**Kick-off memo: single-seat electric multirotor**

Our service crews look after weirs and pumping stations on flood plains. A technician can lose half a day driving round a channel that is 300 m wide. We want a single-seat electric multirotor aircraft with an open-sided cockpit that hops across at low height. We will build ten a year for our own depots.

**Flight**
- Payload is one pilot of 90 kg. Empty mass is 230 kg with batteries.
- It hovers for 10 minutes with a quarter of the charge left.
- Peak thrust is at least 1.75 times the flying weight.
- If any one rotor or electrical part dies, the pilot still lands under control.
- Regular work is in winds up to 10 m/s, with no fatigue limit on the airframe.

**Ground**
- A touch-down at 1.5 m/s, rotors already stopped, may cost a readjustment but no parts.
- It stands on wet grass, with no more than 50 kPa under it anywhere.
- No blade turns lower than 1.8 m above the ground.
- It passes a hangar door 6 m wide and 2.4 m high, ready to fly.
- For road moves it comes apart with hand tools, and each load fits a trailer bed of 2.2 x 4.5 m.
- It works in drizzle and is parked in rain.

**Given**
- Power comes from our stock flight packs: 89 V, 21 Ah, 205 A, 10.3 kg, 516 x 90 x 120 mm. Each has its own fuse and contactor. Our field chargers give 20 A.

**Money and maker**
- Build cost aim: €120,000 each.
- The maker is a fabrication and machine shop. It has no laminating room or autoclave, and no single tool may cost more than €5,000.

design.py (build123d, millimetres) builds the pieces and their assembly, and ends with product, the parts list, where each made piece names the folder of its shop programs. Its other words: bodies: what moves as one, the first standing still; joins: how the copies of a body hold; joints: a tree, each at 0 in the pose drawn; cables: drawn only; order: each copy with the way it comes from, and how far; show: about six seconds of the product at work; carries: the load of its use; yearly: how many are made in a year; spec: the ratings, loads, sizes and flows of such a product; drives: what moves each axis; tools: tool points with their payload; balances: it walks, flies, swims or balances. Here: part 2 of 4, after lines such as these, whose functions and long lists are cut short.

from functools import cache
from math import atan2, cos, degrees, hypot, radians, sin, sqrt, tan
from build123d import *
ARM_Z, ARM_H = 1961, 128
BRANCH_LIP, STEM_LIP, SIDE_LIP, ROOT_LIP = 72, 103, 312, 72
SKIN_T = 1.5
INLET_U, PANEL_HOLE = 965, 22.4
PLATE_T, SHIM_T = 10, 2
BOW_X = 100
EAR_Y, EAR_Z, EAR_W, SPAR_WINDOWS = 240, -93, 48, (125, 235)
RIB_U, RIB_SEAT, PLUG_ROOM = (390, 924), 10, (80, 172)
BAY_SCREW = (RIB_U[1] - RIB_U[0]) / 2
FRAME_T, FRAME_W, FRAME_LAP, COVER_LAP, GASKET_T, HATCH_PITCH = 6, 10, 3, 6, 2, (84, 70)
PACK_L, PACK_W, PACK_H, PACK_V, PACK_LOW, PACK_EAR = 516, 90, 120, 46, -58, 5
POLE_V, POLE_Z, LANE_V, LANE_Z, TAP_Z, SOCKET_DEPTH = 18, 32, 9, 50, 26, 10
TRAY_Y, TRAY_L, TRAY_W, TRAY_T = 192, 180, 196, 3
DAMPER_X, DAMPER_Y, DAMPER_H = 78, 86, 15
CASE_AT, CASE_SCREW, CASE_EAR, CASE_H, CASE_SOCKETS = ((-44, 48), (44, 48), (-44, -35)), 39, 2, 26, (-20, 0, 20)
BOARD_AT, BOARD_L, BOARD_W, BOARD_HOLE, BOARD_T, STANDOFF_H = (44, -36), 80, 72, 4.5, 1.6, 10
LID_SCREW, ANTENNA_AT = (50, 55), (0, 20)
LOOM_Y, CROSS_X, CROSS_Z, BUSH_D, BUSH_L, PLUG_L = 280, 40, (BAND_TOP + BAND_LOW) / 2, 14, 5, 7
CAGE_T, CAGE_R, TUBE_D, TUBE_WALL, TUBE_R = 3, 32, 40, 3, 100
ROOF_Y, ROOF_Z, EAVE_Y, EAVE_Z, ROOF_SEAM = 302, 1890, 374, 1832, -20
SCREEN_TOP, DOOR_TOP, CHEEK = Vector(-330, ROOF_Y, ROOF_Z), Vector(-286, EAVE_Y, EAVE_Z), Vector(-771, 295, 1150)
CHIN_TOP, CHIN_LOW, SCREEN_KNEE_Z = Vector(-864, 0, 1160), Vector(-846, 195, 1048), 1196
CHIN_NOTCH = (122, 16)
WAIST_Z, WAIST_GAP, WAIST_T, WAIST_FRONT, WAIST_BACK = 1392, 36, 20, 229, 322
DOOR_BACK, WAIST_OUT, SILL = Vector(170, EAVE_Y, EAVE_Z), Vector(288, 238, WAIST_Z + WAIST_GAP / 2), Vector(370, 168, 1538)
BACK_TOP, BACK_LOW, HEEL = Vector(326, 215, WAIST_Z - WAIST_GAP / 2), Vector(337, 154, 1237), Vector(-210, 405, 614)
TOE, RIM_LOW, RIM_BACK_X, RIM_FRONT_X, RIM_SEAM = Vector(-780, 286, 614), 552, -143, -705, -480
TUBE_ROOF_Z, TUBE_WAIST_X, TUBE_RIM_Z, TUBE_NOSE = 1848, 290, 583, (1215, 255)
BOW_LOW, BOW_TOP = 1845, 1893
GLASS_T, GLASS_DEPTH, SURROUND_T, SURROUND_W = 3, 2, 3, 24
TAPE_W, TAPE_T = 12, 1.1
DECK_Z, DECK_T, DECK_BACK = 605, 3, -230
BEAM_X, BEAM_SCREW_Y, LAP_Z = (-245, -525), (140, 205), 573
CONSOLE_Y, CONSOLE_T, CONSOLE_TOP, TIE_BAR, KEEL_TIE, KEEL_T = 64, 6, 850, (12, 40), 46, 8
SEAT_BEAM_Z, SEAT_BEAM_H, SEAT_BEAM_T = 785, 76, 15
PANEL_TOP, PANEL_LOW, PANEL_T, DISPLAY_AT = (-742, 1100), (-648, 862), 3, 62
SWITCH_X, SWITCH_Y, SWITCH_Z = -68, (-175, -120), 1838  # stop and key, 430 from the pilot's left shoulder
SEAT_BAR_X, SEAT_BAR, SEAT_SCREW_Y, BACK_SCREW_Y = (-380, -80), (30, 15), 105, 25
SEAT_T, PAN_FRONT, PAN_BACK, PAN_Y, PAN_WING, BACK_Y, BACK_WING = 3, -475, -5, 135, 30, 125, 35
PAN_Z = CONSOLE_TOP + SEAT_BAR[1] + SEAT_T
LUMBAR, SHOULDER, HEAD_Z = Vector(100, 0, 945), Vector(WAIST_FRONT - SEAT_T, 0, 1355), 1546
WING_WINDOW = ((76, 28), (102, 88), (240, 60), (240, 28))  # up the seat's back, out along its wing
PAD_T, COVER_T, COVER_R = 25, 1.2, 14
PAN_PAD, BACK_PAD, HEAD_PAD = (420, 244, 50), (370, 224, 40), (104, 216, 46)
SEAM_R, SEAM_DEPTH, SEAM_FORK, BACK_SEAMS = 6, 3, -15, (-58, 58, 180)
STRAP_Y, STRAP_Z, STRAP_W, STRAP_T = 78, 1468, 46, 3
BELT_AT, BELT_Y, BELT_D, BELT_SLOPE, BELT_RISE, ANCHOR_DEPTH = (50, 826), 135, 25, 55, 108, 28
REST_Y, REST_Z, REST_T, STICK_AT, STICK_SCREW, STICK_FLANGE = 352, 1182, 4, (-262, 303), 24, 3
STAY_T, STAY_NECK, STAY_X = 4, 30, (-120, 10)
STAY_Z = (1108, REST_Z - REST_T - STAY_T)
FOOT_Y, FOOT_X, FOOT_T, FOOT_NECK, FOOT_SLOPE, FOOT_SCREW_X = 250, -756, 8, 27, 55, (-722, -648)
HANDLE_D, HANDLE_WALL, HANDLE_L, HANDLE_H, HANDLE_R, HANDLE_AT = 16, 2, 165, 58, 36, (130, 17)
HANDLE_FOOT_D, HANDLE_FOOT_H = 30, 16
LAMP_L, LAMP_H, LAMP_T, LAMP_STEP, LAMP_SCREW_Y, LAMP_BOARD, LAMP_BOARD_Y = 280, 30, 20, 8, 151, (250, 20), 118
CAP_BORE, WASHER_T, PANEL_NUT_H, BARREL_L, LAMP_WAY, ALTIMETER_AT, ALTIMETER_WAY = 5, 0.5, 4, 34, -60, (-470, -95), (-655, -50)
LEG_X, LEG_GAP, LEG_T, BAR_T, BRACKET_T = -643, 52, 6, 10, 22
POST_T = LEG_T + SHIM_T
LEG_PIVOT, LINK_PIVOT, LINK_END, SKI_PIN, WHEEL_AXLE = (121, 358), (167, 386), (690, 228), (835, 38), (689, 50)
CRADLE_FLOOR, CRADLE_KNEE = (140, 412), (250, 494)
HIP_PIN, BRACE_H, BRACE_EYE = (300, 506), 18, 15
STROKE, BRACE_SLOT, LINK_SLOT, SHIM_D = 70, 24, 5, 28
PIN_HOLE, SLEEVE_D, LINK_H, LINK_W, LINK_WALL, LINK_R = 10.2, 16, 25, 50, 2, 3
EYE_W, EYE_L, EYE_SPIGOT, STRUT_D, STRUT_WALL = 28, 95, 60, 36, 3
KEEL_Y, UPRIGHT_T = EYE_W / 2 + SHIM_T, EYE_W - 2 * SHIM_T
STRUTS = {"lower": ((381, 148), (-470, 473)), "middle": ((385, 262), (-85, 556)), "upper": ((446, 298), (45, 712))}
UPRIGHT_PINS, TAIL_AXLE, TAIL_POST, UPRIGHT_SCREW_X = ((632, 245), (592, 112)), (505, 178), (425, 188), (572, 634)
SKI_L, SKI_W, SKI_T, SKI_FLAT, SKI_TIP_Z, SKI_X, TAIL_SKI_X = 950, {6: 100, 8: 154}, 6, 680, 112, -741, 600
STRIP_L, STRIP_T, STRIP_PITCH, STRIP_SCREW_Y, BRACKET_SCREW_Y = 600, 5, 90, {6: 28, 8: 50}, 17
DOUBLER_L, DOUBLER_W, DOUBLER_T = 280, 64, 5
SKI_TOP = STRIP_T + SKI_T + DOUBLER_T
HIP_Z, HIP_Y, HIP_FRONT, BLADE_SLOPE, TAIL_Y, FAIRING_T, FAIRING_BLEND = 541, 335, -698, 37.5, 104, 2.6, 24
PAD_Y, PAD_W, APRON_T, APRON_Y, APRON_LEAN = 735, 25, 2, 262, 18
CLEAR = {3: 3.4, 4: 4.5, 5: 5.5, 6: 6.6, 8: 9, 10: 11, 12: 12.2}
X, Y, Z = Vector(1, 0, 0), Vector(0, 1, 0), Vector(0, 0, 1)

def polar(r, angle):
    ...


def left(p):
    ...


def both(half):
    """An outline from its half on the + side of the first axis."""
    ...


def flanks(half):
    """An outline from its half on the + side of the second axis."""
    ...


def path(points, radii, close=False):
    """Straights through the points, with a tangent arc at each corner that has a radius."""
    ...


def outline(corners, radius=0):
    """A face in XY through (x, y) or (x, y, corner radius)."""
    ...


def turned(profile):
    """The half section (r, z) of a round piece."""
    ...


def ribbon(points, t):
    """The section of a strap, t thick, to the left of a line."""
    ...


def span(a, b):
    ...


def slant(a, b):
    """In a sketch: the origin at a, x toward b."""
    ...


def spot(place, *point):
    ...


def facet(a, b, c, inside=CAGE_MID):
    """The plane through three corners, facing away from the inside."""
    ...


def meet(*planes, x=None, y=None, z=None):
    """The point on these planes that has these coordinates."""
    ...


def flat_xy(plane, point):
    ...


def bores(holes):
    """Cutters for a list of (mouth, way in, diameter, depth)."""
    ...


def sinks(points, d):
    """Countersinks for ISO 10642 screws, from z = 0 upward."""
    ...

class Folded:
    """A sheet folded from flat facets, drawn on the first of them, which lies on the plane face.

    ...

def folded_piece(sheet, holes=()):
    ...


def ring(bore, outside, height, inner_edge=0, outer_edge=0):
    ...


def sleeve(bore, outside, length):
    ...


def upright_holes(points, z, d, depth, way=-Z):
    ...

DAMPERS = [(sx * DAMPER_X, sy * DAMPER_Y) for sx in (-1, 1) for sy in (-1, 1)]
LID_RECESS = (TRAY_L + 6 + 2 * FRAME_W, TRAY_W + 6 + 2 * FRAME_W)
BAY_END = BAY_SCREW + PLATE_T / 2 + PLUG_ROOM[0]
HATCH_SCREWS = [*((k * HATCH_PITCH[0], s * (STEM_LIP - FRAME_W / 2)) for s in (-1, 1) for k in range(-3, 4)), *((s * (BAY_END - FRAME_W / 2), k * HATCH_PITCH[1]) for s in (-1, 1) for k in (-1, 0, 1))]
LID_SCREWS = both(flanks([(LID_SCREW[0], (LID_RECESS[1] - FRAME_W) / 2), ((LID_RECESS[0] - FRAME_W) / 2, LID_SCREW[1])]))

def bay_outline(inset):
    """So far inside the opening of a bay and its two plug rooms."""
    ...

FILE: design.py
def hatch_outline():
    end = BAY_END + COVER_LAP
    return outline(both(flanks([(end - PLUG_ROOM[0], STEM_LIP + COVER_LAP), (end, PLUG_ROOM[1] / 2 + COVER_LAP)])), 12)


def lid_outline(inset):
    return outline(both(flanks([(LID_RECESS[0] / 2 - inset, LID_RECESS[1] / 2 - inset)])), 22 - inset)


def frame_taps(screws):
    return upright_holes(screws, FRAME_T, 4, FRAME_T)


def cover_frame(recess, screws, lap):
    with BuildPart() as piece:
        with BuildSketch():
            add(recess(-lap))
            add(recess(FRAME_W), mode=Mode.SUBTRACT)
        extrude(amount=FRAME_T)
        add(bores(frame_taps(screws)), mode=Mode.SUBTRACT)
    return piece.part


def make_hatch_frame():
    return cover_frame(bay_outline, HATCH_SCREWS, 0)


def make_lid_frame():
    return cover_frame(lid_outline, LID_SCREWS, FRAME_LAP)


def make_hatch_gasket():
    with BuildPart() as piece:
        with BuildSketch():
            add(hatch_outline())
            add(bay_outline(-0.5), mode=Mode.SUBTRACT)
        extrude(amount=GASKET_T)
    return piece.part


def make_lid_gasket():
    with BuildPart() as piece:
        with BuildSketch():
            add(lid_outline(0.5))
            add(lid_outline(FRAME_W), mode=Mode.SUBTRACT)
            with Locations(*LID_SCREWS):
                Circle(4.2 / 2, mode=Mode.SUBTRACT)
        extrude(amount=GASKET_T)
    return piece.part


def make_battery_hatch():
    with BuildPart() as piece:
        with BuildSketch():
            add(hatch_outline())
            with Locations(*HATCH_SCREWS):
                Circle(CLEAR[4] / 2, mode=Mode.SUBTRACT)
        extrude(amount=SKIN_T)
    return piece.part


def make_hub_lid():
    with BuildPart() as piece:
        with BuildSketch():
            add(lid_outline(-COVER_LAP))
            with Locations(*LID_SCREWS):
                Circle(CLEAR[4] / 2, mode=Mode.SUBTRACT)
            with Locations(ANTENNA_AT):
                Circle(PANEL_HOLE / 2, mode=Mode.SUBTRACT)
        extrude(amount=SKIN_T)
    return piece.part


CASE_SCREWS = [(x + s * CASE_SCREW, y) for x, y in CASE_AT for s in (-1, 1)]
BOARD_HOLES = [(sx * (BOARD_L / 2 - BOARD_HOLE), sy * (BOARD_W / 2 - BOARD_HOLE)) for sx in (-1, 1) for sy in (-1, 1)]
STANDOFFS = [(BOARD_AT[0] + x, BOARD_AT[1] + y) for x, y in BOARD_HOLES]
TRAY_TAPS = upright_holes(CASE_SCREWS, TRAY_T, 3, TRAY_T)
TRAY_SEATS = upright_holes(STANDOFFS, TRAY_T, 4.2, TRAY_T)


def make_avionics_tray():
    with BuildPart() as piece:
        with BuildSketch():
            RectangleRounded(TRAY_L, TRAY_W, 10)
            with Locations(*DAMPERS):
                Circle(CLEAR[4] / 2, mode=Mode.SUBTRACT)
            with Locations(*CASE_AT, BOARD_AT):
                RectangleRounded(50, 34, 8, mode=Mode.SUBTRACT)
            with Locations((0, TRAY_W / 2)):
                RectangleRounded(50, 38, 8, mode=Mode.SUBTRACT)
        extrude(amount=TRAY_T)
        add(bores(TRAY_TAPS + TRAY_SEATS), mode=Mode.SUBTRACT)
    return piece.part


def make_contactor_board():
    with BuildPart() as piece:
        with BuildSketch():
            Rectangle(BOARD_L, BOARD_W)
            with Locations(*BOARD_HOLES):
                Circle(3.2 / 2, mode=Mode.SUBTRACT)
        extrude(amount=BOARD_T)
    return piece.part


def make_avionics_case():
    """A bought, sealed box with two ears and three keyed, latching sockets, one for each lead."""
    with BuildPart() as piece:
        with BuildSketch():
            RectangleRounded(2 * CASE_SCREW + 8, 14, 3)
            with Locations(*both([(CASE_SCREW, 0)])):
                Circle(CLEAR[3] / 2, mode=Mode.SUBTRACT)
        extrude(amount=CASE_EAR)
        with BuildSketch():
            RectangleRounded(2 * CASE_SCREW - 10, 52, 4)
        extrude(amount=CASE_H)
        with Locations(*((x, 0, CASE_H + 2) for x in CASE_SOCKETS)):
            Box(13, 12, 4)
            Box(9, 8, 4, mode=Mode.SUBTRACT)
    return piece.part


def make_damper():
    with BuildPart() as piece:
        revolve(turned([(2, 0), (7.5, 0), (7.5, 2), (6, DAMPER_H / 2, 8), (7.5, DAMPER_H - 2), (7.5, DAMPER_H), (2, DAMPER_H), (2, DAMPER_H - 6), (0, DAMPER_H - 6), (0, 6), (2, 6)]), Axis.Z)
    return piece.part


def make_battery_pack():
    """Hangs by two slotted ears, clear of the floor and its welds, and is lifted by the bar in its top; heights count from the middle of the arm.

    Both lanes go in at the inner end and on at the outer. The converter's tap is at the inner end; the charging socket and two poles of unlike size are at the outer."""
    end, top = PACK_L / 2, PACK_LOW + PACK_H
    sockets = [(s, v, z, d) for s in (-1, 1) for v, z, d in ((-LANE_V, LANE_Z, 8), (LANE_V, LANE_Z, 8), (0, TAP_Z, 10))] + [(1, -POLE_V, POLE_Z, 15), (1, POLE_V, POLE_Z, 12)]
    with BuildPart() as piece:
        with BuildSketch(Plane.YZ):
            with Locations((0, PACK_LOW + PACK_H / 2)):
                RectangleRounded(PACK_W, PACK_H, 6)
        extrude(amount=end, both=True)
        extrude(Plane.XZ * outline(both([(end - 6, PACK_LOW), (end, PACK_LOW + 6), (end, top)])), PACK_W, both=True, mode=Mode.INTERSECT)
        with BuildSketch(Plane.XY.offset(RIB_SEAT)):
            RectangleRounded(2 * BAY_SCREW + 18, 30, 4)
            with Locations(*both([(BAY_SCREW, 0)])):
                SlotCenterToCenter(4, CLEAR[5], mode=Mode.SUBTRACT)
        extrude(amount=PACK_EAR)
        with Locations((0, 0, top)):
            Box(90, 64, 50, mode=Mode.SUBTRACT)
            Box(90, 14, 5, align=(Align.CENTER, Align.CENTER, Align.MAX))
        add(bores([((s * end, v, z), -X * s, d, SOCKET_DEPTH) for s, v, z, d in sockets]), mode=Mode.SUBTRACT)
    return piece.part


# ---------------------------------------------------------------- cage

PILLAR = facet(SCREEN_TOP, DOOR_TOP, CHEEK)
ROOF = facet(SCREEN_TOP, DOOR_TOP, DOOR_BACK)
CHIN = Plane(CHIN_TOP, -Y, facet(CHIN_TOP, CHIN_LOW, left(CHIN_LOW)).z_dir)
SCREEN = Plane(CHIN_TOP, -Y, facet(CHIN_TOP, SCREEN_TOP, left(SCREEN_TOP)).z_dir)
SCREEN_KNEE = meet(PILLAR, SCREEN, z=SCREEN_KNEE_Z)
JAW = facet(SCREEN_KNEE, CHEEK, CHIN_LOW)
CHIN_CORNER = meet(JAW, CHIN, z=CHIN_TOP.Z)
POST = facet(DOOR_BACK, WAIST_OUT, SILL)
WINDOW_TOP, NAPE = meet(POST, y=ROOF_Y, z=ROOF_Z), meet(POST, x=BACK_TOP.X, z=WAIST_OUT.Z)
NECK = Plane((SILL.X, 0, SILL.Z), Y, facet(SILL, left(SILL), NAPE).z_dir)
WINDOW = Plane((SILL.X, 0, SILL.Z), Y, facet(SILL, left(SILL), WINDOW_TOP).z_dir)
BACK = Plane((BACK_TOP.X, 0, BACK_TOP.Z), Y, facet(BACK_TOP, left(BACK_TOP), BACK_LOW).z_dir)
FLANK = facet(BACK_TOP, BACK_LOW, HEEL)
FLANK_TOP, RIM_BACK = meet(FLANK, x=WAIST_OUT.X - 4, z=BACK_TOP.Z), meet(FLANK, x=RIM_BACK_X, z=RIM_LOW)
RIM = facet(HEEL, RIM_BACK, TOE)
RIM_FRONT = meet(RIM, x=RIM_FRONT_X, z=RIM_LOW)
NOSE = Plane((TOE.X, 0, TOE.Z), -Y, facet(TOE, left(TOE), RIM_FRONT).z_dir)
ROOF_JOINT = [Vector(ROOF_SEAM, EAVE_Y, EAVE_Z), Vector(ROOF_SEAM, ROOF_Y, ROOF_Z)]
RIM_JOINT = [meet(RIM, x=RIM_SEAM, z=HEEL.Z), meet(RIM, x=RIM_SEAM, z=RIM_LOW)]
CHIN_LAMP = CHIN.from_local_coords((0, -19))


def lining(plane):
    return plane.offset(-CAGE_T)


def symmetric(half):
    return [*half, *(left(p) for p in reversed(half))]


def pairs(*facets):
    return [side for points, radius in facets for side in ((points, radius), ([left(p) for p in points], radius))]


def square(points):
    return [(p, 0) for p in points]


@cache
def screen_frame():
    notch = [meet(CHIN, y=CHIN_NOTCH[0], z=CHIN_LOW.Z), meet(CHIN, y=CHIN_NOTCH[0] - 10, z=CHIN_LOW.Z + CHIN_NOTCH[1])]
    facets = [(symmetric([CHIN_CORNER, CHIN_LOW, *notch]), 0),
              *pairs(([CHIN_CORNER, CHIN_LOW, CHEEK, SCREEN_KNEE], 40), ([SCREEN_KNEE, CHEEK, DOOR_TOP, SCREEN_TOP], 60), ([SCREEN_TOP, DOOR_TOP, *ROOF_JOINT], 110))]
    corners = [(CHIN_CORNER, 45), (SCREEN_KNEE, 70), (CHIN_LOW, 60), (CHEEK, 160), (DOOR_TOP, 70), (SCREEN_TOP, 80), *square(ROOF_JOINT)]
    return Folded(CHIN, facets, CAGE_T, 6, corners, holes=[(CHIN_LAMP, 8)])


def make_screen_frame():
    return folded_piece(screen_frame())


@cache
def rear_frame():
    facets = [(symmetric([SILL, NAPE]), 0), *pairs(([SILL, NAPE, WAIST_OUT, DOOR_BACK, WINDOW_TOP], CAGE_R), ([WINDOW_TOP, DOOR_BACK, *ROOF_JOINT], 80))]
    return Folded(NECK, facets, CAGE_T, 40, [(SILL, 30), (WAIST_OUT, 10), (DOOR_BACK, 50), *square(ROOF_JOINT)])


def make_rear_frame():
    return folded_piece(rear_frame())


@cache
def lower_frame():
    facets = [(symmetric([BACK_TOP, BACK_LOW]), 0), *pairs(([BACK_TOP, BACK_LOW, RIM_BACK, HEEL, FLANK_TOP], CAGE_R), ([HEEL, RIM_BACK, *RIM_JOINT[::-1]], 100))]
    return Folded(BACK, facets, CAGE_T, 40, [(BACK_LOW, 30), (FLANK_TOP, 12), (HEEL, 110), (RIM_BACK, 70), *square(RIM_JOINT)])


def make_lower_frame():
    return folded_piece(lower_frame())


@cache
def deck_rim():
    return Folded(NOSE, [(symmetric([TOE, RIM_FRONT]), 0), *pairs(([TOE, RIM_FRONT, *RIM_JOINT[::-1]], 40))], CAGE_T, 45, square(RIM_JOINT))


def make_deck_rim():
    return folded_piece(deck_rim())


def tube_line(side=1):
    """From the chin over the roof and down to the deck, along the skins' inside; it alone bridges the gap at the waist."""
    pillar, roof, post, flank, rim = (plane.offset(-CAGE_T - TUBE_D / 2) for plane in (PILLAR, ROOF, POST, FLANK, RIM))
    waist = meet(post.offset(-2.2), x=TUBE_WAIST_X, z=WAIST_Z + 64)
    points = [meet(pillar, z=TUBE_NOSE[0], y=TUBE_NOSE[1]), meet(pillar, roof, z=TUBE_ROOF_Z), meet(roof, post, z=TUBE_ROOF_Z), waist,
              meet(flank, x=waist.X, y=waist.Y), meet(flank, rim, z=TUBE_RIM_Z), meet(rim, x=RIM_SEAM + 15, z=TUBE_RIM_Z)]
    return [p if side > 0 else left(p) for p in points], [0, *[TUBE_R] * 5, 0]


TUBE = tube_line()[0]


def tube_at(k, x=None, z=None):
    a, b = TUBE[k], TUBE[k + 1]
    return a + (b - a) * ((x - a.X) / (b.X - a.X) if z is None else (z - a.Z) / (b.Z - a.Z))


TUBE_WAYS = [(tube_at(1, x=0), -Y), (tube_at(2, z=1520), (TUBE[3] - TUBE[2]).cross(X).normalized()), (tube_at(4, z=(STAY_Z[0] + STAY_Z[1]) / 2), -FLANK.z_dir)]


def tube_holes(side):
    """Ways for the cockpit loom: under the hub, above the waist and at the armrest."""
    return [(p + way * TUBE_D / 2, -way, BUSH_D, 6) if side > 0 else (left(p + way * TUBE_D / 2), -left(way), BUSH_D, 6) for p, way in TUBE_WAYS]


def round_tube(line, d, wall, holes=()):
    with BuildPart() as piece:
        with BuildSketch(Plane(line @ 0, z_dir=line % 0)):
            Circle(d / 2)
            Circle(d / 2 - wall, mode=Mode.SUBTRACT)
        sweep(path=line)
        if holes:
            add(bores(holes), mode=Mode.SUBTRACT)
    return piece.part


def make_right_cage_tube():
    return round_tube(path(*tube_line(1)), TUBE_D, TUBE_WALL, tube_holes(1))


def make_left_cage_tube():
    return round_tube(path(*tube_line(-1)), TUBE_D, TUBE_WALL, tube_holes(-1))


HANDLE_LINE = [(0, 0, 0), (0, 0, HANDLE_H), (HANDLE_L, 0, HANDLE_H), (HANDLE_L, 0, 0)], [0, HANDLE_R, HANDLE_R, 0]


def make_grab_handle():
    return round_tube(path(*HANDLE_LINE), HANDLE_D, HANDLE_WALL)


HANDLE_FOOT = [(HANDLE_D / 2 + 0.1, 0), (HANDLE_FOOT_D / 2, 0), (HANDLE_FOOT_D / 2, 3), (HANDLE_D / 2 + 1.5, HANDLE_FOOT_H), (HANDLE_D / 2 + 0.1, HANDLE_FOOT_H)]


def make_handle_foot():
    with BuildPart() as piece:
        revolve(turned(HANDLE_FOOT), Axis.Z)
    return piece.part


def handle_place(side):
    down = (CHEEK - DOOR_TOP).normalized()
    inward = down.cross(PILLAR.z_dir)
    inward = inward if inward.dot(SCREEN_TOP - DOOR_TOP) > 0 else -inward
    frame = (DOOR_TOP + down * (HANDLE_AT[0] - HANDLE_L / 2 + 40) + inward * HANDLE_AT[1] - PILLAR.z_dir * CAGE_T, down, -PILLAR.z_dir)
    return Location(Plane(*(v if side > 0 else left(v) for v in frame)))


def make_roof_bow():
    """Drawn in (y, z); its ends cradle the tubes."""
    top, tube = meet(lining(ROOF), x=0, z=ROOF_Z - 5), TUBE[1]
    low = meet(lining(ROOF), x=0, z=TUBE_ROOF_Z + TUBE_D / 2 + 7)
    with BuildPart() as piece:
        with BuildSketch():
            add(outline(both([(EAR_Y - 60, BOW_LOW + 12, 80), (EAR_Y - 25, BOW_LOW, 40), (tube.Y - 36, BOW_LOW), (tube.Y - 24, BOW_LOW - 12), (tube.Y - 3, BOW_LOW - 12), (tube.Y - 3, low.Z - 4), (low.Y, low.Z), (top.Y, top.Z),
                              (top.Y - 8, top.Z), (top.Y - 16, BOW_TOP)])))
            with Locations(*both([(tube.Y, tube.Z)])):
                Circle(TUBE_D / 2, mode=Mode.SUBTRACT)
            with Locations(*both([(EAR_Y, ARM_Z + EAR_Z)])):
                Circle(CLEAR[12] / 2, mode=Mode.SUBTRACT)
        extrude(amount=PLATE_T)
    return piece.part


WAIST_TAPS = ([((WAIST_FRONT, y, WAIST_T / 2), X, 8, 20) for y in (-BACK_SCREW_Y, BACK_SCREW_Y)] + [((WAIST_BACK, y, WAIST_T / 2), -X, 4, 14) for y in (-LAMP_SCREW_Y, LAMP_SCREW_Y)]
              + [((WAIST_BACK, y, WAIST_T / 2), -X, 3, 10) for y in (-LAMP_BOARD_Y, LAMP_BOARD_Y)])
WAIST_HOLE = [((WAIST_BACK, LAMP_WAY, WAIST_T / 2), -X, 8, 21)]


def make_waist_beam():
    """Ties the tubes, and carries the seat back, the shoulder posts and the tail lamp."""
    tube = TUBE[3]
    with BuildPart() as piece:
        with BuildSketch():
            add(outline(flanks([(WAIST_FRONT, 110, 20), (tube.X - 29, tube.Y, 4), (tube.X + 27, tube.Y, 3), (WAIST_BACK, tube.Y - 30, 20)])))
            with Locations(*flanks([(tube.X, tube.Y)])):
                Circle(TUBE_D / 2, mode=Mode.SUBTRACT)
            add(outline(flanks([(WAIST_FRONT + 20, 40), (WAIST_FRONT + 38, 50), (WAIST_FRONT + 38, 160), (WAIST_BACK - 20, 160)]), 10), mode=Mode.SUBTRACT)
        extrude(amount=WAIST_T)
        add(bores(WAIST_TAPS + WAIST_HOLE), mode=Mode.SUBTRACT)
    return piece.part


POST_TAP = [((SHOULDER.X, STRAP_Z, WAIST_T / 2), X, 10, ANCHOR_DEPTH)]


def make_shoulder_post():
    """Drawn in (x, z); holds a strap level with the pilot's shoulder, through the notch under the head rest."""
    foot, nose, back = WAIST_Z + WAIST_T / 2, SHOULDER.X, SHOULDER.X + ANCHOR_DEPTH
    with BuildPart() as piece:
        extrude(outline([(WAIST_FRONT, foot), (WAIST_FRONT + 36, foot), (back, STRAP_Z - 12), (back, STRAP_Z + 11, 4), (nose, STRAP_Z + 11), (nose, STRAP_Z - 11), (WAIST_FRONT, STRAP_Z - 14)]), WAIST_T)
        add(bores(POST_TAP), mode=Mode.SUBTRACT)
    return piece.part


SEAT_BEAM_END = tube_at(4, z=SEAT_BEAM_Z)
SEAT_BEAM = Plane((SEAT_BEAM_END.X, 0, SEAT_BEAM_END.Z), Y, facet(TUBE[4], TUBE[5], left(TUBE[5])).z_dir).offset(-SEAT_BEAM_T / 2)


def make_seat_beam():
    """Passes through the console plates; its ends lie along the tubes."""
    (ax, ay), (bx, by) = flat_xy(SEAT_BEAM, TUBE[4]), flat_xy(SEAT_BEAM, TUBE[5])
    lean, half = (bx - ax) / (by - ay), SEAT_BEAM_H / 2
    reach = SEAT_BEAM_END.Y - TUBE_D / 2 * hypot(1, lean)
    with BuildPart() as piece:
        with BuildSketch():
            add(outline(both([(reach - lean * half, -half), (reach + lean * half, half)])))
            with Locations(*both([(175, 0)])):
                SlotOverall(130, 30, mode=Mode.SUBTRACT)
        extrude(amount=SEAT_BEAM_T)
    return piece.part


# Glazing: each pane is bonded on a black surround, which is welded behind the frame's edge; foam tape between them lets it grow with heat.

SCREEN_SEAT, WINDOW_SEAT = SCREEN.offset(-GLASS_DEPTH - GLASS_T), WINDOW.offset(-GLASS_DEPTH - GLASS_T)
SCREEN_BED, WINDOW_BED = SCREEN_SEAT.offset(-TAPE_T), WINDOW_SEAT.offset(-TAPE_T)


def screen_edge(inset, top=ROOF_Z - 55, seat=SCREEN_SEAT):
    walls = [lining(plane).offset(-inset * 0.7) for plane in (CHIN, JAW, PILLAR)]
    points = [meet(seat, *walls[:2]), meet(seat, *walls[1:]), meet(seat, walls[2], z=top)]
    return [(-flat_xy(seat, p)[0], flat_xy(seat, p)[1], r) for p, r in zip(points, (55 - inset, 90 - inset, 3))]


def window_edge(inset, seat=WINDOW_SEAT):
    neck, post = (lining(plane).offset(-inset * 0.7) for plane in (NECK, POST))
    return [(*flat_xy(seat, p), r) for p, r in ((meet(seat, neck, post), 42 - inset), (meet(seat, post, z=ROOF_Z - 22 - inset), 34 - inset))]


def make_screen_surround():
    with BuildPart() as piece:
        extrude(outline(both(screen_edge(0, seat=SCREEN_BED))), SURROUND_T)
        extrude(outline(both(screen_edge(SURROUND_W, ROOF_Z))), SURROUND_T, mode=Mode.SUBTRACT)
    return piece.part


def make_window_surround():
    with BuildPart() as piece:
        extrude(outline(both(window_edge(0, WINDOW_BED))), SURROUND_T)
        extrude(outline(both(window_edge(SURROUND_W))), SURROUND_T, mode=Mode.SUBTRACT)
    return piece.part


def glazing_tape(edge, opening):
    with BuildPart() as piece:
        with BuildSketch():
            add(outline(both(edge)))
            add(Face(outline(both(opening)).outer_wire().offset_2d(-TAPE_W)), mode=Mode.SUBTRACT)
        extrude(amount=TAPE_T)
    return piece.part


def make_screen_tape():
    return glazing_tape(screen_edge(7), screen_edge(7, ROOF_Z))


def make_window_tape():
    return glazing_tape(window_edge(7), window_edge(7))


def make_rear_window():
    with BuildPart() as piece:
        extrude(outline(both(window_edge(7))), GLASS_T)
    return piece.part


GLASS_R = 90
GLASS_KNEE = flat_xy(SCREEN_SEAT, meet(SCREEN_SEAT, y=0, z=ROOF_Z - GLASS_T))[1]
GLASS_TURN = SCREEN.z_dir.get_angle(Z)


def screen_form(grown):
    """The windscreen's inner face and all behind it: flat, then curving over onto the roof."""
    knee = (GLASS_KNEE + grown * tan(radians(GLASS_TURN / 2)), grown, GLASS_R + grown)
    run = polar(260, -GLASS_TURN)
    with BuildPart() as form:
        extrude(Plane.YZ * outline([(-60, grown), knee, (knee[0] + run[0], grown + run[1]), (-60, grown + run[1])]), ROOF_Y + 60, both=True)
    return form.part


def screen_trim():
    edge = screen_edge(7, ROOF_Z - 45)
    return outline(both([*edge[:2], (*edge[2][:2], 200), (edge[2][0] - 8, GLASS_KNEE + 60, 25)]))


def make_windscreen():
    with BuildPart() as piece:
        add(screen_form(GLASS_T))
        add(screen_form(0), mode=Mode.SUBTRACT)
        extrude(screen_trim(), 150, both=True, mode=Mode.INTERSECT)
    return piece.part


CHIN_BAR = Location(Plane(meet(lining(CHIN), y=0, z=CHIN_LOW.Z), -Y, CHIN.z_dir).offset(-CAGE_T))


def make_chin_bar():
    with BuildPart() as piece:
        extrude(outline(both([(CHIN_NOTCH[0] + 16, 0), (CHIN_NOTCH[0] + 16, 60)]), 6), CAGE_T)
    return piece.part


def make_chin_lamp():
    with BuildPart() as piece:
        extrude(outline(both([(116, -12), (140, 12)]), 3), 5)
    return piece.part


# Deck and console

ALTIMETER_SCREWS = [(ALTIMETER_AT[0], ALTIMETER_AT[1] + s * 26) for s in (-1, 1)]
FOOT_SCREWS = [(x, s * FOOT_Y) for s in (-1, 1) for x in FOOT_SCREW_X]
DECK_SEATS = upright_holes(FOOT_SCREWS, DECK_T, 8.7, DECK_T)


def make_deck():
    toe, heel = meet(lining(RIM), lining(NOSE), z=DECK_Z), meet(lining(RIM), x=DECK_BACK - 34, z=DECK_Z)
    with BuildPart() as piece:
        with BuildSketch():
            add(outline(flanks([(toe.X, toe.Y, 50), (heel.X, heel.Y, 20), (DECK_BACK, heel.Y - 4, 6), (DECK_BACK, 235, 20), (-380, 175, 40), (-425, 95, 40)])))
            with Locations(*ALTIMETER_SCREWS):
                Circle(CLEAR[4] / 2, mode=Mode.SUBTRACT)
            with Locations(ALTIMETER_WAY):
                Circle(BUSH_D / 2, mode=Mode.SUBTRACT)
        extrude(amount=DECK_T)
        add(bores(DECK_SEATS), mode=Mode.SUBTRACT)
    return piece.part


def beam_taps(k):
    return [((y, HIP_Z, PLATE_T / 2), Y, 5, 14) for y in (-BEAM_SCREW_Y[k], BEAM_SCREW_Y[k])]


def rim_end(x):
    """The end of a cross plate that lies on the rim's inside."""
    low, top = (meet(lining(RIM), x=x, z=z) for z in (RIM_LOW + 5, DECK_Z - 4))
    return [(low.Y - 8, RIM_LOW + 2), (low.Y, low.Z), (top.Y, top.Z), (top.Y, DECK_Z)]


def deck_beam(k, end, notch=None):
    """Drawn in (y, z), half-lapped with the keel plates; the leg fairings screw to its lower edge."""
    with BuildPart() as piece:
        with BuildSketch():
            add(outline(both(end)))
            with Locations(*both([(KEEL_Y + KEEL_T / 2, DECK_Z)])):
                Rectangle(KEEL_T + 0.2, 2 * (DECK_Z - LAP_Z), mode=Mode.SUBTRACT)
            with Locations(*both([(88, LAP_Z + 4), (205, LAP_Z + 6)])):
                SlotOverall(84, 26, mode=Mode.SUBTRACT)
            if notch:
                with Locations(*both([notch])):
                    Circle(TUBE_D / 2 / cos(radians((TUBE[5] - TUBE[6]).get_angle(X))), mode=Mode.SUBTRACT)
        extrude(amount=PLATE_T)
        add(bores(beam_taps(k)), mode=Mode.SUBTRACT)
    return piece.part


def make_rear_deck_beam():
    tube = tube_at(5, x=BEAM_X[0])
    return deck_beam(0, [(tube.Y - 44, HIP_Z), (tube.Y - 28, RIM_LOW + 8), (tube.Y - 8, RIM_LOW + 8), (tube.Y - 8, DECK_Z)], (tube.Y, tube.Z))


def make_front_deck_beam():
    end = rim_end(BEAM_X[1])
    return deck_beam(1, [(end[0][0] - 8, HIP_Z), *end])


KEEL_HEAD = slant(*STRUTS["upper"]) * Pos(span(*STRUTS["upper"]), 0)


def by_upper_pin(ahead, aside, radius):
    """A corner so far beyond the upper strut's pin, and so far under its line."""
    return (*tuple(spot(KEEL_HEAD, ahead, aside))[:2], radius)


def make_keel_plate():
    """Drawn in (x, z); two of them take the rear leg's three struts. A tie through their heads props the console."""
    (lx, lz), (mx, mz), front = STRUTS["lower"][1], STRUTS["middle"][1], LEG_X + LEG_GAP / 2 + LEG_T
    tie_end = KEEL_TIE + TIE_BAR[1] / 2 + 10
    head = [by_upper_pin(32, 60, 60), by_upper_pin(tie_end, 18, 12), by_upper_pin(tie_end, -18, 12), by_upper_pin(-18, -19, 17)]
    with BuildPart() as piece:
        with BuildSketch():
            add(outline([(front, DECK_Z), (mx - 12, DECK_Z, 70), *head, (mx - 2, mz - 40, 24), (BEAM_X[0] + 16, HIP_Z), (lx + 62, HIP_Z, 20), (lx + 10, lz - 28, 18), (lx - 24, lz - 12, 18), (lx - 42, HIP_Z, 6), (front, HIP_Z)]))
            with Locations(*((x + PLATE_T / 2, HIP_Z) for x in BEAM_X)):
                Rectangle(PLATE_T + 0.2, 2 * (LAP_Z - HIP_Z), mode=Mode.SUBTRACT)
            with Locations(KEEL_HEAD * Pos(KEEL_TIE, 0)):
                Rectangle(TIE_BAR[1] + 0.2, TIE_BAR[0] + 0.2, mode=Mode.SUBTRACT)
            with Locations(*(pins[1] for pins in STRUTS.values())):
                Circle(PIN_HOLE / 2, mode=Mode.SUBTRACT)
        extrude(amount=KEEL_T)
    return piece.part


CONSOLE_TIES = ((-690, 808, 0), (-700, 650, 25), by_upper_pin(KEEL_TIE, 0, 90 - KEEL_HEAD.orientation.Z))


def make_console_plate():
    """Drawn in (x, z): stands on the deck, props the chin, carries the seat and the belt bar, and rests on the keel's tie."""
    bar, floor = Plane(CHIN_BAR), DECK_Z + DECK_T
    nose = [meet(bar, y=0, z=z) for z in (PANEL_TOP[1], CHIN_LOW.Z + 14)]
    mid = SEAT_BEAM.offset(SEAT_BEAM_T / 2)
    with BuildPart() as piece:
        with BuildSketch():
            add(outline([(-756, floor), (-708, 717, 60), (-711, 806, 120), (-795, 1020, 40), (nose[1].X, nose[1].Z), (nose[0].X, nose[0].Z), PANEL_TOP, PANEL_LOW, (-622, 812, 45), (-440, 812, 10), (-420, CONSOLE_TOP, 10),
                         (BELT_AT[0] + 30, CONSOLE_TOP, 24), by_upper_pin(16, -42, 24), by_upper_pin(16, 22, 12), (-20, 732, 25), (-608, 728, 50), (-650, 680, 40), (-654, floor)]))
            with Locations(Pos(mid.origin.X, mid.origin.Z) * Rot(0, 0, degrees(atan2(mid.y_dir.Z, mid.y_dir.X)))):
                Rectangle(SEAT_BEAM_H + 0.3, SEAT_BEAM_T + 0.3, mode=Mode.SUBTRACT)
            with Locations((-322, 784), (-362, 784)):
                Circle(6, mode=Mode.SUBTRACT)
            with Locations(BELT_AT):
                Circle(BELT_D / 2 + 0.1, mode=Mode.SUBTRACT)
        extrude(amount=CONSOLE_T)
    return piece.part


def make_console_tie():
    with BuildPart() as piece:
        Box(TIE_BAR[0], 2 * CONSOLE_Y, TIE_BAR[1])
    return piece.part


BELT_TAPS = [((0, s * BELT_Y, 0), -Y * s, 10, ANCHOR_DEPTH) for s in (-1, 1)]


def make_belt_bar():
    """Welded through both console plates, behind and under the pilot's hips; 2.4 kN at each end, at 9 g, bend it by 105 MPa."""
    with BuildPart() as piece:
        with BuildSketch(Plane.XZ):
            Circle(BELT_D / 2)
        extrude(amount=BELT_Y, both=True)
        add(bores(BELT_TAPS), mode=Mode.SUBTRACT)
    return piece.part


PANEL_WAY = Vector(PANEL_LOW[0] - PANEL_TOP[0], 0, PANEL_LOW[1] - PANEL_TOP[1])
PANEL = Location(Plane((PANEL_TOP[0], 0, PANEL_TOP[1]), PANEL_WAY, PANEL_WAY.cross(Y)))


def make_instrument_panel():
    with BuildPart() as piece:
        with BuildSketch():
            RectangleRounded(PANEL_WAY.length, 2 * (CONSOLE_Y + CONSOLE_T), 4, align=(Align.MIN, Align.CENTER))
            with Locations((DISPLAY_AT, 0)):
                Circle(PANEL_HOLE / 2, mode=Mode.SUBTRACT)
        extrude(amount=PANEL_T)
    return piece.part


@cache
def switch_panel():
    """Hangs overhead behind the front roof bow, where a strapped-in pilot reaches it and no knee does."""
    edge = lambda x, z: [Vector(x, y, z) for y in (SWITCH_Y[0] - 24, SWITCH_Y[1] + 22)]
    back, knee, top = edge(SWITCH_X + 24, SWITCH_Z), edge(-BOW_X, SWITCH_Z), edge(-BOW_X, BOW_TOP - 12)
    return Folded(Plane(knee[0], X, -Z), [([*knee, *back[::-1]], 0), ([*knee, *top[::-1]], 8)], PANEL_T, 6, holes=[(Vector(SWITCH_X, y, SWITCH_Z), PANEL_HOLE) for y in SWITCH_Y])


def make_switch_panel():
    return folded_piece(switch_panel())


def panel_unit(head):
    """What mounts in a 22 mm hole: the head above z = 0, an M22 x 1 barrel below."""
    with BuildPart() as piece:
        revolve(turned([(0, -BARREL_L), (9, -BARREL_L), (9, -16), (11, -16), (11, 0), *head]), Axis.Z)
    return piece.part


def make_panel_nut():
    with BuildPart() as piece:
        with BuildSketch():
            RegularPolygon(25 / 2, 6, major_radius=False)
        extrude(amount=PANEL_NUT_H)
        Hole(22 / 2)
    return piece.part


def make_stop_switch():
    return panel_unit([(20, 0), (20, 16), (18, 16), (18, 4), (8, 4), (8, 12), (15, 12), (15, 19, 4), (0, 21)])


def make_charging_inlet():
    return panel_unit([(14, 0), (14, 5, 2), (0, 5)])


def make_antenna():
    return panel_unit([(30, 0), (30, 8, 3), (22, 15, 6), (0, 15)])


def make_key_switch():
    with BuildPart() as piece:
        add(panel_unit([(15, 0), (15, 5, 2), (0, 5)]))
        with Locations((0, 0, 13)):
            Box(20, 3, 18)
    return piece.part

def make_display():
    with BuildPart() as piece:
        add(panel_unit([(12, 0), (12, 1), (0, 1)]))
        with BuildSketch():
            RectangleRounded(86, 120, 8)
        extrude(amount=18)
        with Locations((0, 0, 18)):
            Box(66, 100, 2, mode=Mode.SUBTRACT)
    return piece.part


@cache
def foot_plate():
    """Drawn for y = 0, with its wings turned toward the pilot; it bears 500 N."""
    top = DECK_Z + DECK_T + FOOT_T
    face = Plane((FOOT_X, 0, top), (-cos(radians(FOOT_SLOPE)), 0, sin(radians(FOOT_SLOPE))), (sin(radians(FOOT_SLOPE)), 0, cos(radians(FOOT_SLOPE))))
    point = lambda s, v, rise=0: face.from_local_coords((s, -v, rise))
    neck, wing = point(0, FOOT_NECK), polar(38, 30)
    sole = symmetric([neck, point(20, FOOT_NECK), point(48, 48), point(172, 48), point(208, 24)])
    facets = [(sole, 0), (symmetric([neck, Vector(FOOT_SCREW_X[1] + 14, FOOT_NECK, top)]), 12), *pairs(([point(48, 48), point(172, 48), point(146, 48 + wing[0], wing[1]), point(78, 48 + wing[0], wing[1])], 8))]
    windows = [outline(flanks([(148, 34), (170, 34), (196, 17)]), 4)]
    for s in (-1, 1):
        windows += [outline([(34, 7 * s), (36, 21 * s), (54, 36 * s), (82, 36 * s), (82, 7 * s)], 4), outline([(94, 7 * s), (94, 36 * s), (136, 36 * s), (136, 7 * s)], 4),
                    outline([(70, 60 * s), (84, 76 * s), (140, 76 * s), (152, 60 * s)], 3)]
    return Folded(face, facets, FOOT_T, 10, holes=[(Vector(x, 0, top), CLEAR[6]) for x in FOOT_SCREW_X], windows=windows)


def make_foot_plate():
    return folded_piece(foot_plate())


def make_radar_altimeter():
    with BuildPart() as piece:
        with BuildSketch():
            RectangleRounded(56, 76, 6)
        extrude(amount=-24)
        add(bores(upright_holes([(0, y - ALTIMETER_AT[1]) for _, y in ALTIMETER_SCREWS], 0, 4, 10)), mode=Mode.SUBTRACT)
    return piece.part


# Seat

SEAT_BAR_L = 2 * SEAT_SCREW_Y + 40
SEAT_BAR_TAPS = upright_holes([(0, -SEAT_SCREW_Y), (0, SEAT_SCREW_Y)], SEAT_BAR[1], 8, SEAT_BAR[1])
SEAT_SCREWS = [(x, y) for x in SEAT_BAR_X for y in (-SEAT_SCREW_Y, SEAT_SCREW_Y)]
SEAT_BACK = Plane(LUMBAR, SHOULDER - LUMBAR, (SHOULDER - LUMBAR).cross(Y))
BACK_L = (SHOULDER - LUMBAR).length
WING_WAY = Vector(0, *polar(1, PAN_WING))
BELT = Plane((BELT_AT[0], 0, BELT_AT[1]), Y, (sin(radians(BELT_SLOPE)), 0, cos(radians(BELT_SLOPE))))
PAN_PAD_AT = Pos((PAN_FRONT + PAN_BACK) / 2, 0, PAN_Z)
BACK_PAD_AT = Location(SEAT_BACK) * Pos(BACK_L / 2 + 4, 0)
HEAD_PAD_AT = Location(Plane((SHOULDER.X, 0, HEAD_Z), Z, -X))


def make_seat_bar():
    with BuildPart() as piece:
        Box(SEAT_BAR[0], SEAT_BAR_L, SEAT_BAR[1], align=(Align.CENTER, Align.CENTER, Align.MIN))
        add(bores(SEAT_BAR_TAPS), mode=Mode.SUBTRACT)
    return piece.part


@cache
def seat_shell():
    r, pan = 8 * SEAT_T, lambda x, y, out=0: Vector(x, y, PAN_Z) + WING_WAY * out
    back = lambda s, y, out=0: SEAT_BACK.from_local_coords((s, y + polar(out, BACK_WING)[0], polar(out, BACK_WING)[1]))
    head = lambda y, z: Vector(SHOULDER.X, y, z)
    hip, loin, nape = pan(PAN_BACK, 112), back(0, 108), back(BACK_L, 108)
    pan_edge, back_edge = [pan(PAN_FRONT + 40, PAN_Y), pan(PAN_BACK - 36, PAN_Y)], [back(36, BACK_Y), back(BACK_L - 36, BACK_Y)]
    facets = [(symmetric([pan(PAN_FRONT, 100), *pan_edge, hip]), 0), (symmetric([hip, loin]), 40), (symmetric([loin, *back_edge, nape]), 40),
              (symmetric([nape, head(108, WAIST_Z + 26), head(52, 1455), head(52, 1478), head(114, HEAD_Z - 54), head(114, HEAD_Z + 58)]), 40),
              *pairs(([*pan_edge, pan(PAN_BACK - 85, PAN_Y, 105), pan(PAN_FRONT + 95, PAN_Y, 62)], r), ([*back_edge, back(BACK_L - 85, BACK_Y, 58), back(85, BACK_Y, 112)], r))]
    holes = [(pan(x, y), CLEAR[8]) for x, y in SEAT_SCREWS] + [(head(y, WAIST_Z), CLEAR[8]) for y in (-BACK_SCREW_Y, BACK_SCREW_Y)]
    return Folded(Plane(PAN_PAD_AT), facets, SEAT_T, 50, holes=holes, openings=pairs(([back(s, BACK_Y, out) for s, out in WING_WINDOW], 16)))


def make_seat_shell():
    return folded_piece(seat_shell())


def cushion(size, height, inset=0, seams=()):
    """The shape over which a cover is stretched; its seams run out from one fork, at these angles."""
    fork = Vector(SEAM_FORK, 0, height + COVER_T + SEAM_R - SEAM_DEPTH)
    with BuildPart() as piece:
        with BuildSketch():
            RectangleRounded(size[0] - 2 * inset, size[1] - 2 * inset, size[2] - inset)
        extrude(amount=height + COVER_T - inset)
        fillet(piece.edges().group_by(Axis.Z)[-1], COVER_R - inset)
        for angle in seams:
            add(bores([(fork, Vector(*polar(1, angle)), 2 * (SEAM_R + inset), size[0])]), mode=Mode.SUBTRACT)
    return piece.part


def cover(size, height, seams=()):
    with BuildPart() as piece:
        add(cushion(size, height, 0, seams))
        add(cushion(size, height, COVER_T, seams), mode=Mode.SUBTRACT)
    return piece.part


def pad(size, reliefs=()):
    with BuildPart() as piece:
        with BuildSketch():
            RectangleRounded(size[0] - 2 * COVER_R, size[1] - 2 * COVER_R, size[2] - COVER_R)
            if reliefs:
                with Locations(*reliefs):
                    Circle(14, mode=Mode.SUBTRACT)
        extrude(amount=PAD_T)
    return piece.part


def make_seat_cover():
    return cover(PAN_PAD, PAD_T)


def make_back_cover():
    return cover(BACK_PAD, PAD_T, BACK_SEAMS)


def make_head_cover():
    return cover(HEAD_PAD, 2 * PAD_T)


def make_seat_pad():
    return pad(PAN_PAD, [(x - PAN_PAD_AT.position.X, y) for x, y in SEAT_SCREWS])


def make_back_pad():
    return pad(BACK_PAD)


def make_head_pad():
    return pad(HEAD_PAD)


def make_harness():
    """The lap belt pulls down and back from the hips."""
    on_back = [SEAT_BACK.from_local_coords((s, 0, PAD_T + COVER_T + 0.5)) for s in (20, BACK_L - 18)]
    shoulder = [*((p.X, p.Z) for p in (*(BELT.from_local_coords((0, BELT_RISE, s)) for s in (-10, 40)), *on_back)), (SHOULDER.X, WAIST_Z - 16), (SHOULDER.X, STRAP_Z + 18)]
    lap = both([(BELT_Y, -18), (BELT_Y, BELT_RISE - 30), (BELT_Y - 30, BELT_RISE)])[::-1]
    with BuildPart() as piece:
        for y in (-STRAP_Y, STRAP_Y):
            extrude(Plane.XZ.offset(y) * ribbon(shoulder, STRAP_T), STRAP_W / 2, both=True)
        extrude(BELT * ribbon(lap, STRAP_T), STRAP_W / 2, both=True)
        add(bores([(BELT.from_local_coords((0, BELT_RISE + 1, 0)), BELT.y_dir, 68, 16)]))
        add(bores([*(((SHOULDER.X + 1, y, STRAP_Z), -X, CLEAR[10], 6) for y in (-STRAP_Y, STRAP_Y)), *((BELT.origin + Y * s * (BELT_Y - 1), Y * s, CLEAR[10], 6) for s in (-1, 1))]), mode=Mode.SUBTRACT)
    return piece.part


@cache
def armrest(side):
    """Its root laps the inside of the lower frame."""
    root, flip = lining(FLANK), (lambda p: p) if side > 0 else left
    point = lambda x, z, y=REST_Y: Vector(x, y, z)
    crease = [meet(root, y=REST_Y, z=z) for z in (1098, 1164)]
    lap = [meet(root, z=z, x=HEEL.X + (FLANK_TOP.X - HEEL.X) * (z - HEEL.Z) / (FLANK_TOP.Z - HEEL.Z) + 16) for z in (1180, 1066)]
    top, chine = [point(38, REST_Z), point(-312, REST_Z)], [point(-318, 1118), point(8, 1090)]
    inward = Vector(0, -20, -30)
    facets = [([*crease, *top, point(-358, 1146), *chine], 0), ([*crease, *lap], 8), ([*top, point(-306, REST_Z, REST_Y - 82), point(24, REST_Z, REST_Y - 62)], 8),
              ([*chine, chine[1] + (chine[0] - chine[1]) * 0.05 + inward, chine[0] + (chine[1] - chine[0]) * 0.1 + inward], 8)]
    return Folded(Plane(flip(point(0, REST_Z)), X, flip(Y)), [([flip(p) for p in points], r) for points, r in facets], REST_T, 14, holes=[(flip(Vector(*STICK_AT, REST_Z)), 26)])


def armrest_taps(side):
    home = armrest(side).place.inverse()
    mouths = [Vector(STICK_AT[0] + s * STICK_SCREW, side * STICK_AT[1], REST_Z) for s in (-1, 1)]
    return [(spot(home, p), spot(home, p - Z) - spot(home, p), 4, REST_T) for p in mouths]


def make_right_armrest():
    return folded_piece(armrest(1), armrest_taps(1))


def make_left_armrest():
    return folded_piece(armrest(-1), armrest_taps(-1))


STAY_ROOTS, STAY_DOWN = [tube_at(4, z=z) for z in STAY_Z], (TUBE[5] - TUBE[4]).normalized()


def stay_outline(side):
    ahead, root = slant((0, 0), (STAY_DOWN.X, side * STAY_DOWN.Y)), STAY_ROOTS[0]
    neck = [tuple(spot(ahead, TUBE_D / 4, s * side * STAY_NECK / 2))[:2] for s in (-1, 1)]
    return outline([*neck, *((x - root.X, side * (REST_Y - REST_T - root.Y), 6) for x in STAY_X)])


def stay_saddle(side):
    down = STAY_DOWN if side > 0 else left(STAY_DOWN)
    return [(down * -TUBE_D / 2, down, TUBE_D, TUBE_D)]


def armrest_stay(side):
    """Two of them tie an armrest to the cage tube, whose axis is the origin: one butts on its side, one laps its top."""
    with BuildPart() as piece:
        extrude(stay_outline(side), STAY_T)
        add(bores(stay_saddle(side)), mode=Mode.SUBTRACT)
    return piece.part


def make_right_armrest_stay():
    return armrest_stay(1)


def make_left_armrest_stay():
    return armrest_stay(-1)


def make_control_stick():
    with BuildPart() as piece:
        with BuildSketch():
            SlotCenterToCenter(2 * STICK_SCREW - 22, 36)
            with Locations(*both([(STICK_SCREW, 0)])):
                Circle(CLEAR[4] / 2, mode=Mode.SUBTRACT)
        extrude(amount=STICK_FLANGE)
        revolve(turned([(0, -34), (12, -34), (12, 1), (17, 1), (16, 8), (9, 16), (0, 16)]), Axis.Z)
        grip = Solid.revolve(turned([(0, 0), (8, 0), (14, 14, 10), (15, 45, 30), (12, 62, 10), (21, 74, 5), (19, 88, 6), (0, 92)]), 360, Axis.Z)
        add(Pos(0, 0, 10) * Rot(0, -24, 0) * grip)
    return piece.part


# Tail lamp: z = 0 is the rear edge of the waist beam, x runs across the aircraft.

LAMP = Location(Plane((WAIST_BACK, 0, WAIST_Z), Y, X))
LENS_L, LENS_POCKET = 2 * LAMP_SCREW_Y + 22, (LAMP_BOARD[0] + 12, LAMP_BOARD[1] + 4, 14, 5)


def make_lamp_lens():
    with BuildPart() as piece:
        with BuildSketch():
            RectangleRounded(LENS_L, LAMP_H, 5)
        extrude(amount=LAMP_T)
        with Locations(*((s * (LAMP_L / 2 + 20), 0, LAMP_STEP + 10) for s in (-1, 1))):
            Box(40, 40, 20, mode=Mode.SUBTRACT)
        with BuildSketch():
            RectangleRounded(*LENS_POCKET[:2], LENS_POCKET[3])
        extrude(amount=LENS_POCKET[2], mode=Mode.SUBTRACT)
        with Locations(*both([(LAMP_SCREW_Y, 0)])):
            Hole(CLEAR[4] / 2)
    return piece.part


def make_lamp_cap():
    with BuildPart() as piece:
        with BuildSketch():
            RectangleRounded(21, LAMP_H, 5)
        extrude(amount=LAMP_T - LAMP_STEP)
        chamfer(piece.edges().group_by(Axis.Z)[-1], 2)
        with Locations((0, 0, LAMP_T - LAMP_STEP)):
            CounterBoreHole(CLEAR[4] / 2, 4, CAP_BORE)
    return piece.part


def make_lamp_board():
    with BuildPart() as piece:
        with BuildSketch():
            Rectangle(*LAMP_BOARD)
            with Locations(*both([(LAMP_BOARD_Y, 0)])):
                Circle(3.2 / 2, mode=Mode.SUBTRACT)
        extrude(amount=BOARD_T)
    return piece.part


# ---------------------------------------------------------------- landing gear

def make_cradle_plate():
    """Drawn in (y, z); two of them hang from the deck and take the front legs' pins."""
    (py, pz), (ly, lz), (ky, kz), (hy, hz) = LEG_PIVOT, LINK_PIVOT, CRADLE_KNEE, HIP_PIN
    end = rim_end(LEG_X - LEG_GAP / 2 - LEG_T)
    with BuildPart() as piece:
        with BuildSketch():
            add(outline(both([(py - 34, 378, 12), (py - 14, pz - 22, 17), (py + 22, pz - 14, 17), (ly + 20, lz - 10, 16), (ly + 20, lz + 24, 20), (hy + 19, hz - 4, 17), (hy + 6, hz + 22, 17), (end[0][0] + 4, HIP_Z - 4, 10), *end])))
            add(outline(both([(*CRADLE_FLOOR, 8), (ky, kz, 4), (ky - 26, kz + 14, 8)])), mode=Mode.SUBTRACT)
            with Locations(*both([(115, 562)])):
                SlotOverall(150, 46, mode=Mode.SUBTRACT)
            with Locations(*both([LEG_PIVOT, HIP_PIN])):
                Circle(PIN_HOLE / 2, mode=Mode.SUBTRACT)
            with Locations(*(slant(pivot, end) * Pos(-LINK_SLOT / 2, 0) for pivot, end in zip(both([LINK_PIVOT]), both([LINK_END])))):
                SlotCenterToCenter(LINK_SLOT, PIN_HOLE, mode=Mode.SUBTRACT)  # the link's pin follows the stroke
        extrude(amount=LEG_T)
    return piece.part


@cache
def cradle_web():
    edge = lambda y, z: [Vector(LEG_X + s * LEG_GAP / 2, y, z) for s in (-1, 1)]
    floor, knee = edge(*CRADLE_FLOOR), edge(*CRADLE_KNEE)
    return Folded(Plane((LEG_X, 0, CRADLE_FLOOR[1])), [(symmetric(floor), 0), *pairs(([*floor, *knee[::-1]], 8))], 3, 0)


def make_cradle_web():
    return folded_piece(cradle_web())


BAR_L, LINK_L, LINK_PAST = span(LEG_PIVOT, SKI_PIN), span(LINK_PIVOT, LINK_END), 16
WEB_AT, WEB_L, WEB_T, BAR_H = 120, 470, 3, 28


def make_leg_bar():
    with BuildPart() as piece:
        with BuildSketch():
            add(outline([(0, BAR_H / 2), (BAR_L, BAR_H / 2), (BAR_L, -BAR_H / 2), (BAR_L - 150, -BAR_H / 2 - 15, 300), (BAR_L - 500, -BAR_H / 2, 300), (0, -BAR_H / 2)]))
            with Locations((0, 0), (BAR_L, 0)):
                Circle(18)
                Circle(PIN_HOLE / 2, mode=Mode.SUBTRACT)
        extrude(amount=BAR_T)
    return piece.part


BRACE_L = span(HIP_PIN, LINK_END)


def make_leg_brace():
    """Two of them, under the fairing, prop a leg's post against the hip. There they are squeezed between friction washers, and slip along their slots at 10 kN the pair."""
    with BuildPart() as piece:
        with BuildSketch():
            Rectangle(BRACE_L, BRACE_H, align=(Align.MIN, Align.CENTER))
            with Locations((BRACE_SLOT / 2, 0)):
                SlotCenterToCenter(BRACE_SLOT, 2 * BRACE_EYE)
                SlotCenterToCenter(BRACE_SLOT, PIN_HOLE, mode=Mode.SUBTRACT)
            with Locations((BRACE_L, 0)):
                Circle(BRACE_EYE)
                Circle(PIN_HOLE / 2, mode=Mode.SUBTRACT)
        extrude(amount=BAR_T)
    return piece.part


def make_friction_washer():
    """Disc springs press it with 8.3 kN at a hip and 3.2 kN at the tail; each nut is set by a push test, and the joint is drawn back after a hard landing."""
    return ring(PIN_HOLE, SHIM_D, SHIM_T)


def make_leg_web():
    with BuildPart() as piece:
        with BuildSketch():
            Rectangle(WEB_L, LEG_GAP + 2 * POST_T, align=(Align.MIN, Align.CENTER))
            with Locations((WEB_L - 95, 0)):
                SlotOverall(130, 30, mode=Mode.SUBTRACT)
        extrude(amount=WEB_T)
    return piece.part


LINK_HOLES = [((s, 0, LINK_W), -Z, SLEEVE_D, LINK_W) for s in (0, LINK_L)]


def make_leg_link():
    """Rides on two sleeves, between plastic washers that leave 0.4 of play in its forks."""
    with BuildPart() as piece:
        with BuildSketch(Plane.YZ.offset(-LINK_PAST)):
            with Locations((0, LINK_W / 2)):
                RectangleRounded(LINK_H, LINK_W, LINK_R)
                RectangleRounded(LINK_H - 2 * LINK_WALL, LINK_W - 2 * LINK_WALL, LINK_R - LINK_WALL, mode=Mode.SUBTRACT)
        extrude(amount=LINK_L + 2 * LINK_PAST)
        add(bores(LINK_HOLES), mode=Mode.SUBTRACT)
    return piece.part


BLADE_FACE = Plane((0, HIP_Y, HIP_Z), X, (0, sin(radians(BLADE_SLOPE)), cos(radians(BLADE_SLOPE))))
BLADE_BACK = BLADE_FACE.offset(-FAIRING_T)
PAD_POINT = meet(BLADE_BACK, x=LEG_X, y=PAD_Y)
PAD_TAP = upright_holes([(0, 0)], 0, 5, LEG_T, Z)


def make_leg_post():
    """Drawn in (y, z); two of them hold the link's end, the fairing's tip and the handling wheel."""
    (wy, wz), (ly, lz) = WHEEL_AXLE, LINK_END
    top = [meet(BLADE_BACK.offset(-1), x=0, y=y) for y in (PAD_Y + 16, ly + 4)]
    with BuildPart() as piece:
        with BuildSketch():
            add(outline([(wy - 17, wz - 17, 16), (wy + 17, wz - 17, 16), (wy + 42, 100, 40), (ly + 24, lz - 32, 14), (top[0].Y - 4, top[0].Z - 10, 3), *((p.Y, p.Z, 3) for p in top), (ly - 22, lz + 12, 16), (wy - 20, 125, 60)]))
            with Locations(WHEEL_AXLE, LINK_END):
                Circle(PIN_HOLE / 2, mode=Mode.SUBTRACT)
        extrude(amount=POST_T)
    return piece.part


def make_fairing_pad():
    with BuildPart() as piece:
        Box(LEG_GAP, PAD_W, LEG_T, align=(Align.CENTER, Align.CENTER, Align.MIN))
        add(bores(PAD_TAP), mode=Mode.SUBTRACT)
    return piece.part


# Each sleeve is faced to its own fork as welded and painted, less 0.1; where one weldment goes over another, a peel shim on each side takes up what is left of 2 mm.
SLEEVES = {kind: (PIN_HOLE, SLEEVE_D - 0.3, length) for kind, length in (("pivot", LEG_GAP), ("ski", LEG_GAP + 2 * POST_T), ("tail", EYE_W))}


def make_pivot_sleeve():
    return sleeve(*SLEEVES["pivot"])


def make_ski_sleeve():
    return sleeve(*SLEEVES["ski"])


def make_tail_sleeve():
    return sleeve(*SLEEVES["tail"])


def wheel(d, tread, hub):
    """A bought wheel with a plain 16 mm bore."""
    half = [(SLEEVE_D / 2, hub / 2), (13, hub / 2), (13, 5), (d / 2 - 12, 5), (d / 2 - 12, tread / 2), (d / 2, tread / 2, 8)]
    with BuildPart() as piece:
        revolve(turned(flanks(half)), Axis.Z)
    return piece.part


BRACKET_H = SKI_PIN[1] - SKI_TOP
BRACKET_TAPS = [((y, 0, BRACKET_T / 2), Y, 6, 17) for y in (-BRACKET_SCREW_Y, BRACKET_SCREW_Y)]
BRACKET_X = [LEG_X + s * (LEG_GAP / 2 + POST_T + BAR_T + SHIM_T + BRACKET_T / 2) for s in (-1, 1)]


def bracket_outline():
    return outline(both([(29, 0), (29, 14, 10), (20, BRACKET_H + 20, 20)]))


def make_ski_bracket():
    with BuildPart() as piece:
        extrude(bracket_outline(), BRACKET_T)
        with Locations((0, BRACKET_H)):
            Hole(PIN_HOLE / 2)
        add(bores(BRACKET_TAPS), mode=Mode.SUBTRACT)
    return piece.part


STRIP_SCREWS = {d: [(k * STRIP_PITCH, s * y) for k in range(-3, 4) for s in (-1, 1)] for d, y in STRIP_SCREW_Y.items()}
SKI_SCREWS = {6: [(x - SKI_X, y) for x in BRACKET_X for y in (-BRACKET_SCREW_Y, BRACKET_SCREW_Y)], 8: [(x - TAIL_SKI_X, 0) for x in UPRIGHT_SCREW_X]}
SKI_TAPS = {d: upright_holes(screws, 0, 5, SKI_T, Z) for d, screws in STRIP_SCREWS.items()}


@cache
def ski_sheet(d):
    edge = lambda x, z, w: [Vector(x, s * w / 2, z) for s in (-1, 1)]
    ends = [edge(s * SKI_FLAT / 2, SKI_T, SKI_W[d]) for s in (-1, 1)]
    tips = [edge(s * SKI_L / 2, SKI_TIP_Z, SKI_W[d] - 22) for s in (-1, 1)]
    return Folded(Plane.XY.offset(SKI_T), [([*ends[0], *ends[1][::-1]], 0), *(([*a, *b[::-1]], 80) for a, b in zip(ends, tips))], SKI_T, 20, [(p, 400) for end in ends for p in end])


def ski(d):
    with BuildPart() as piece:
        add(ski_sheet(d).solid())
        add(bores(SKI_TAPS[d] + upright_holes(SKI_SCREWS[d], 0, CLEAR[d], SKI_T, Z)), mode=Mode.SUBTRACT)
        add(sinks(SKI_SCREWS[d], d), mode=Mode.SUBTRACT)
    return piece.part


def make_front_ski():
    return ski(6)


def make_tail_ski():
    return ski(8)


def ski_doubler(d):
    """Spreads the leg's load along the ski; drawn where it lies on it."""
    middle = sum(x for x, _ in SKI_SCREWS[d]) / len(SKI_SCREWS[d])
    with BuildPart() as piece:
        with BuildSketch():
            with Locations((middle, 0)):
                add(outline(both(flanks([(DOUBLER_L / 2 - 60, DOUBLER_W / 2), (DOUBLER_L / 2, DOUBLER_W / 2 - 12)])), 10))
            with Locations(*SKI_SCREWS[d]):
                Circle(CLEAR[d] / 2, mode=Mode.SUBTRACT)
        extrude(amount=DOUBLER_T)
    return piece.part


def make_front_ski_doubler():
    return ski_doubler(6)


def make_tail_ski_doubler():
    return ski_doubler(8)


def strip_outline(d):
    return outline(both(flanks([(STRIP_L / 2, SKI_W[d] / 2 - 2)])), 15)


def wear_strip(d):
    """Takes up no water, and is screwed closely enough to stay flat in the heat."""
    with BuildPart() as piece:
        with BuildSketch():
            add(strip_outline(d))
            with Locations(*STRIP_SCREWS[d]):
                Circle(CLEAR[5] / 2, mode=Mode.SUBTRACT)
        extrude(amount=STRIP_T)
        add(sinks(STRIP_SCREWS[d], 5), mode=Mode.SUBTRACT)
    return piece.part


def make_front_wear_strip():
    return wear_strip(6)


def make_tail_wear_strip():
    return wear_strip(8)


EYE_FLAT, EYE_BORE = 30, 22
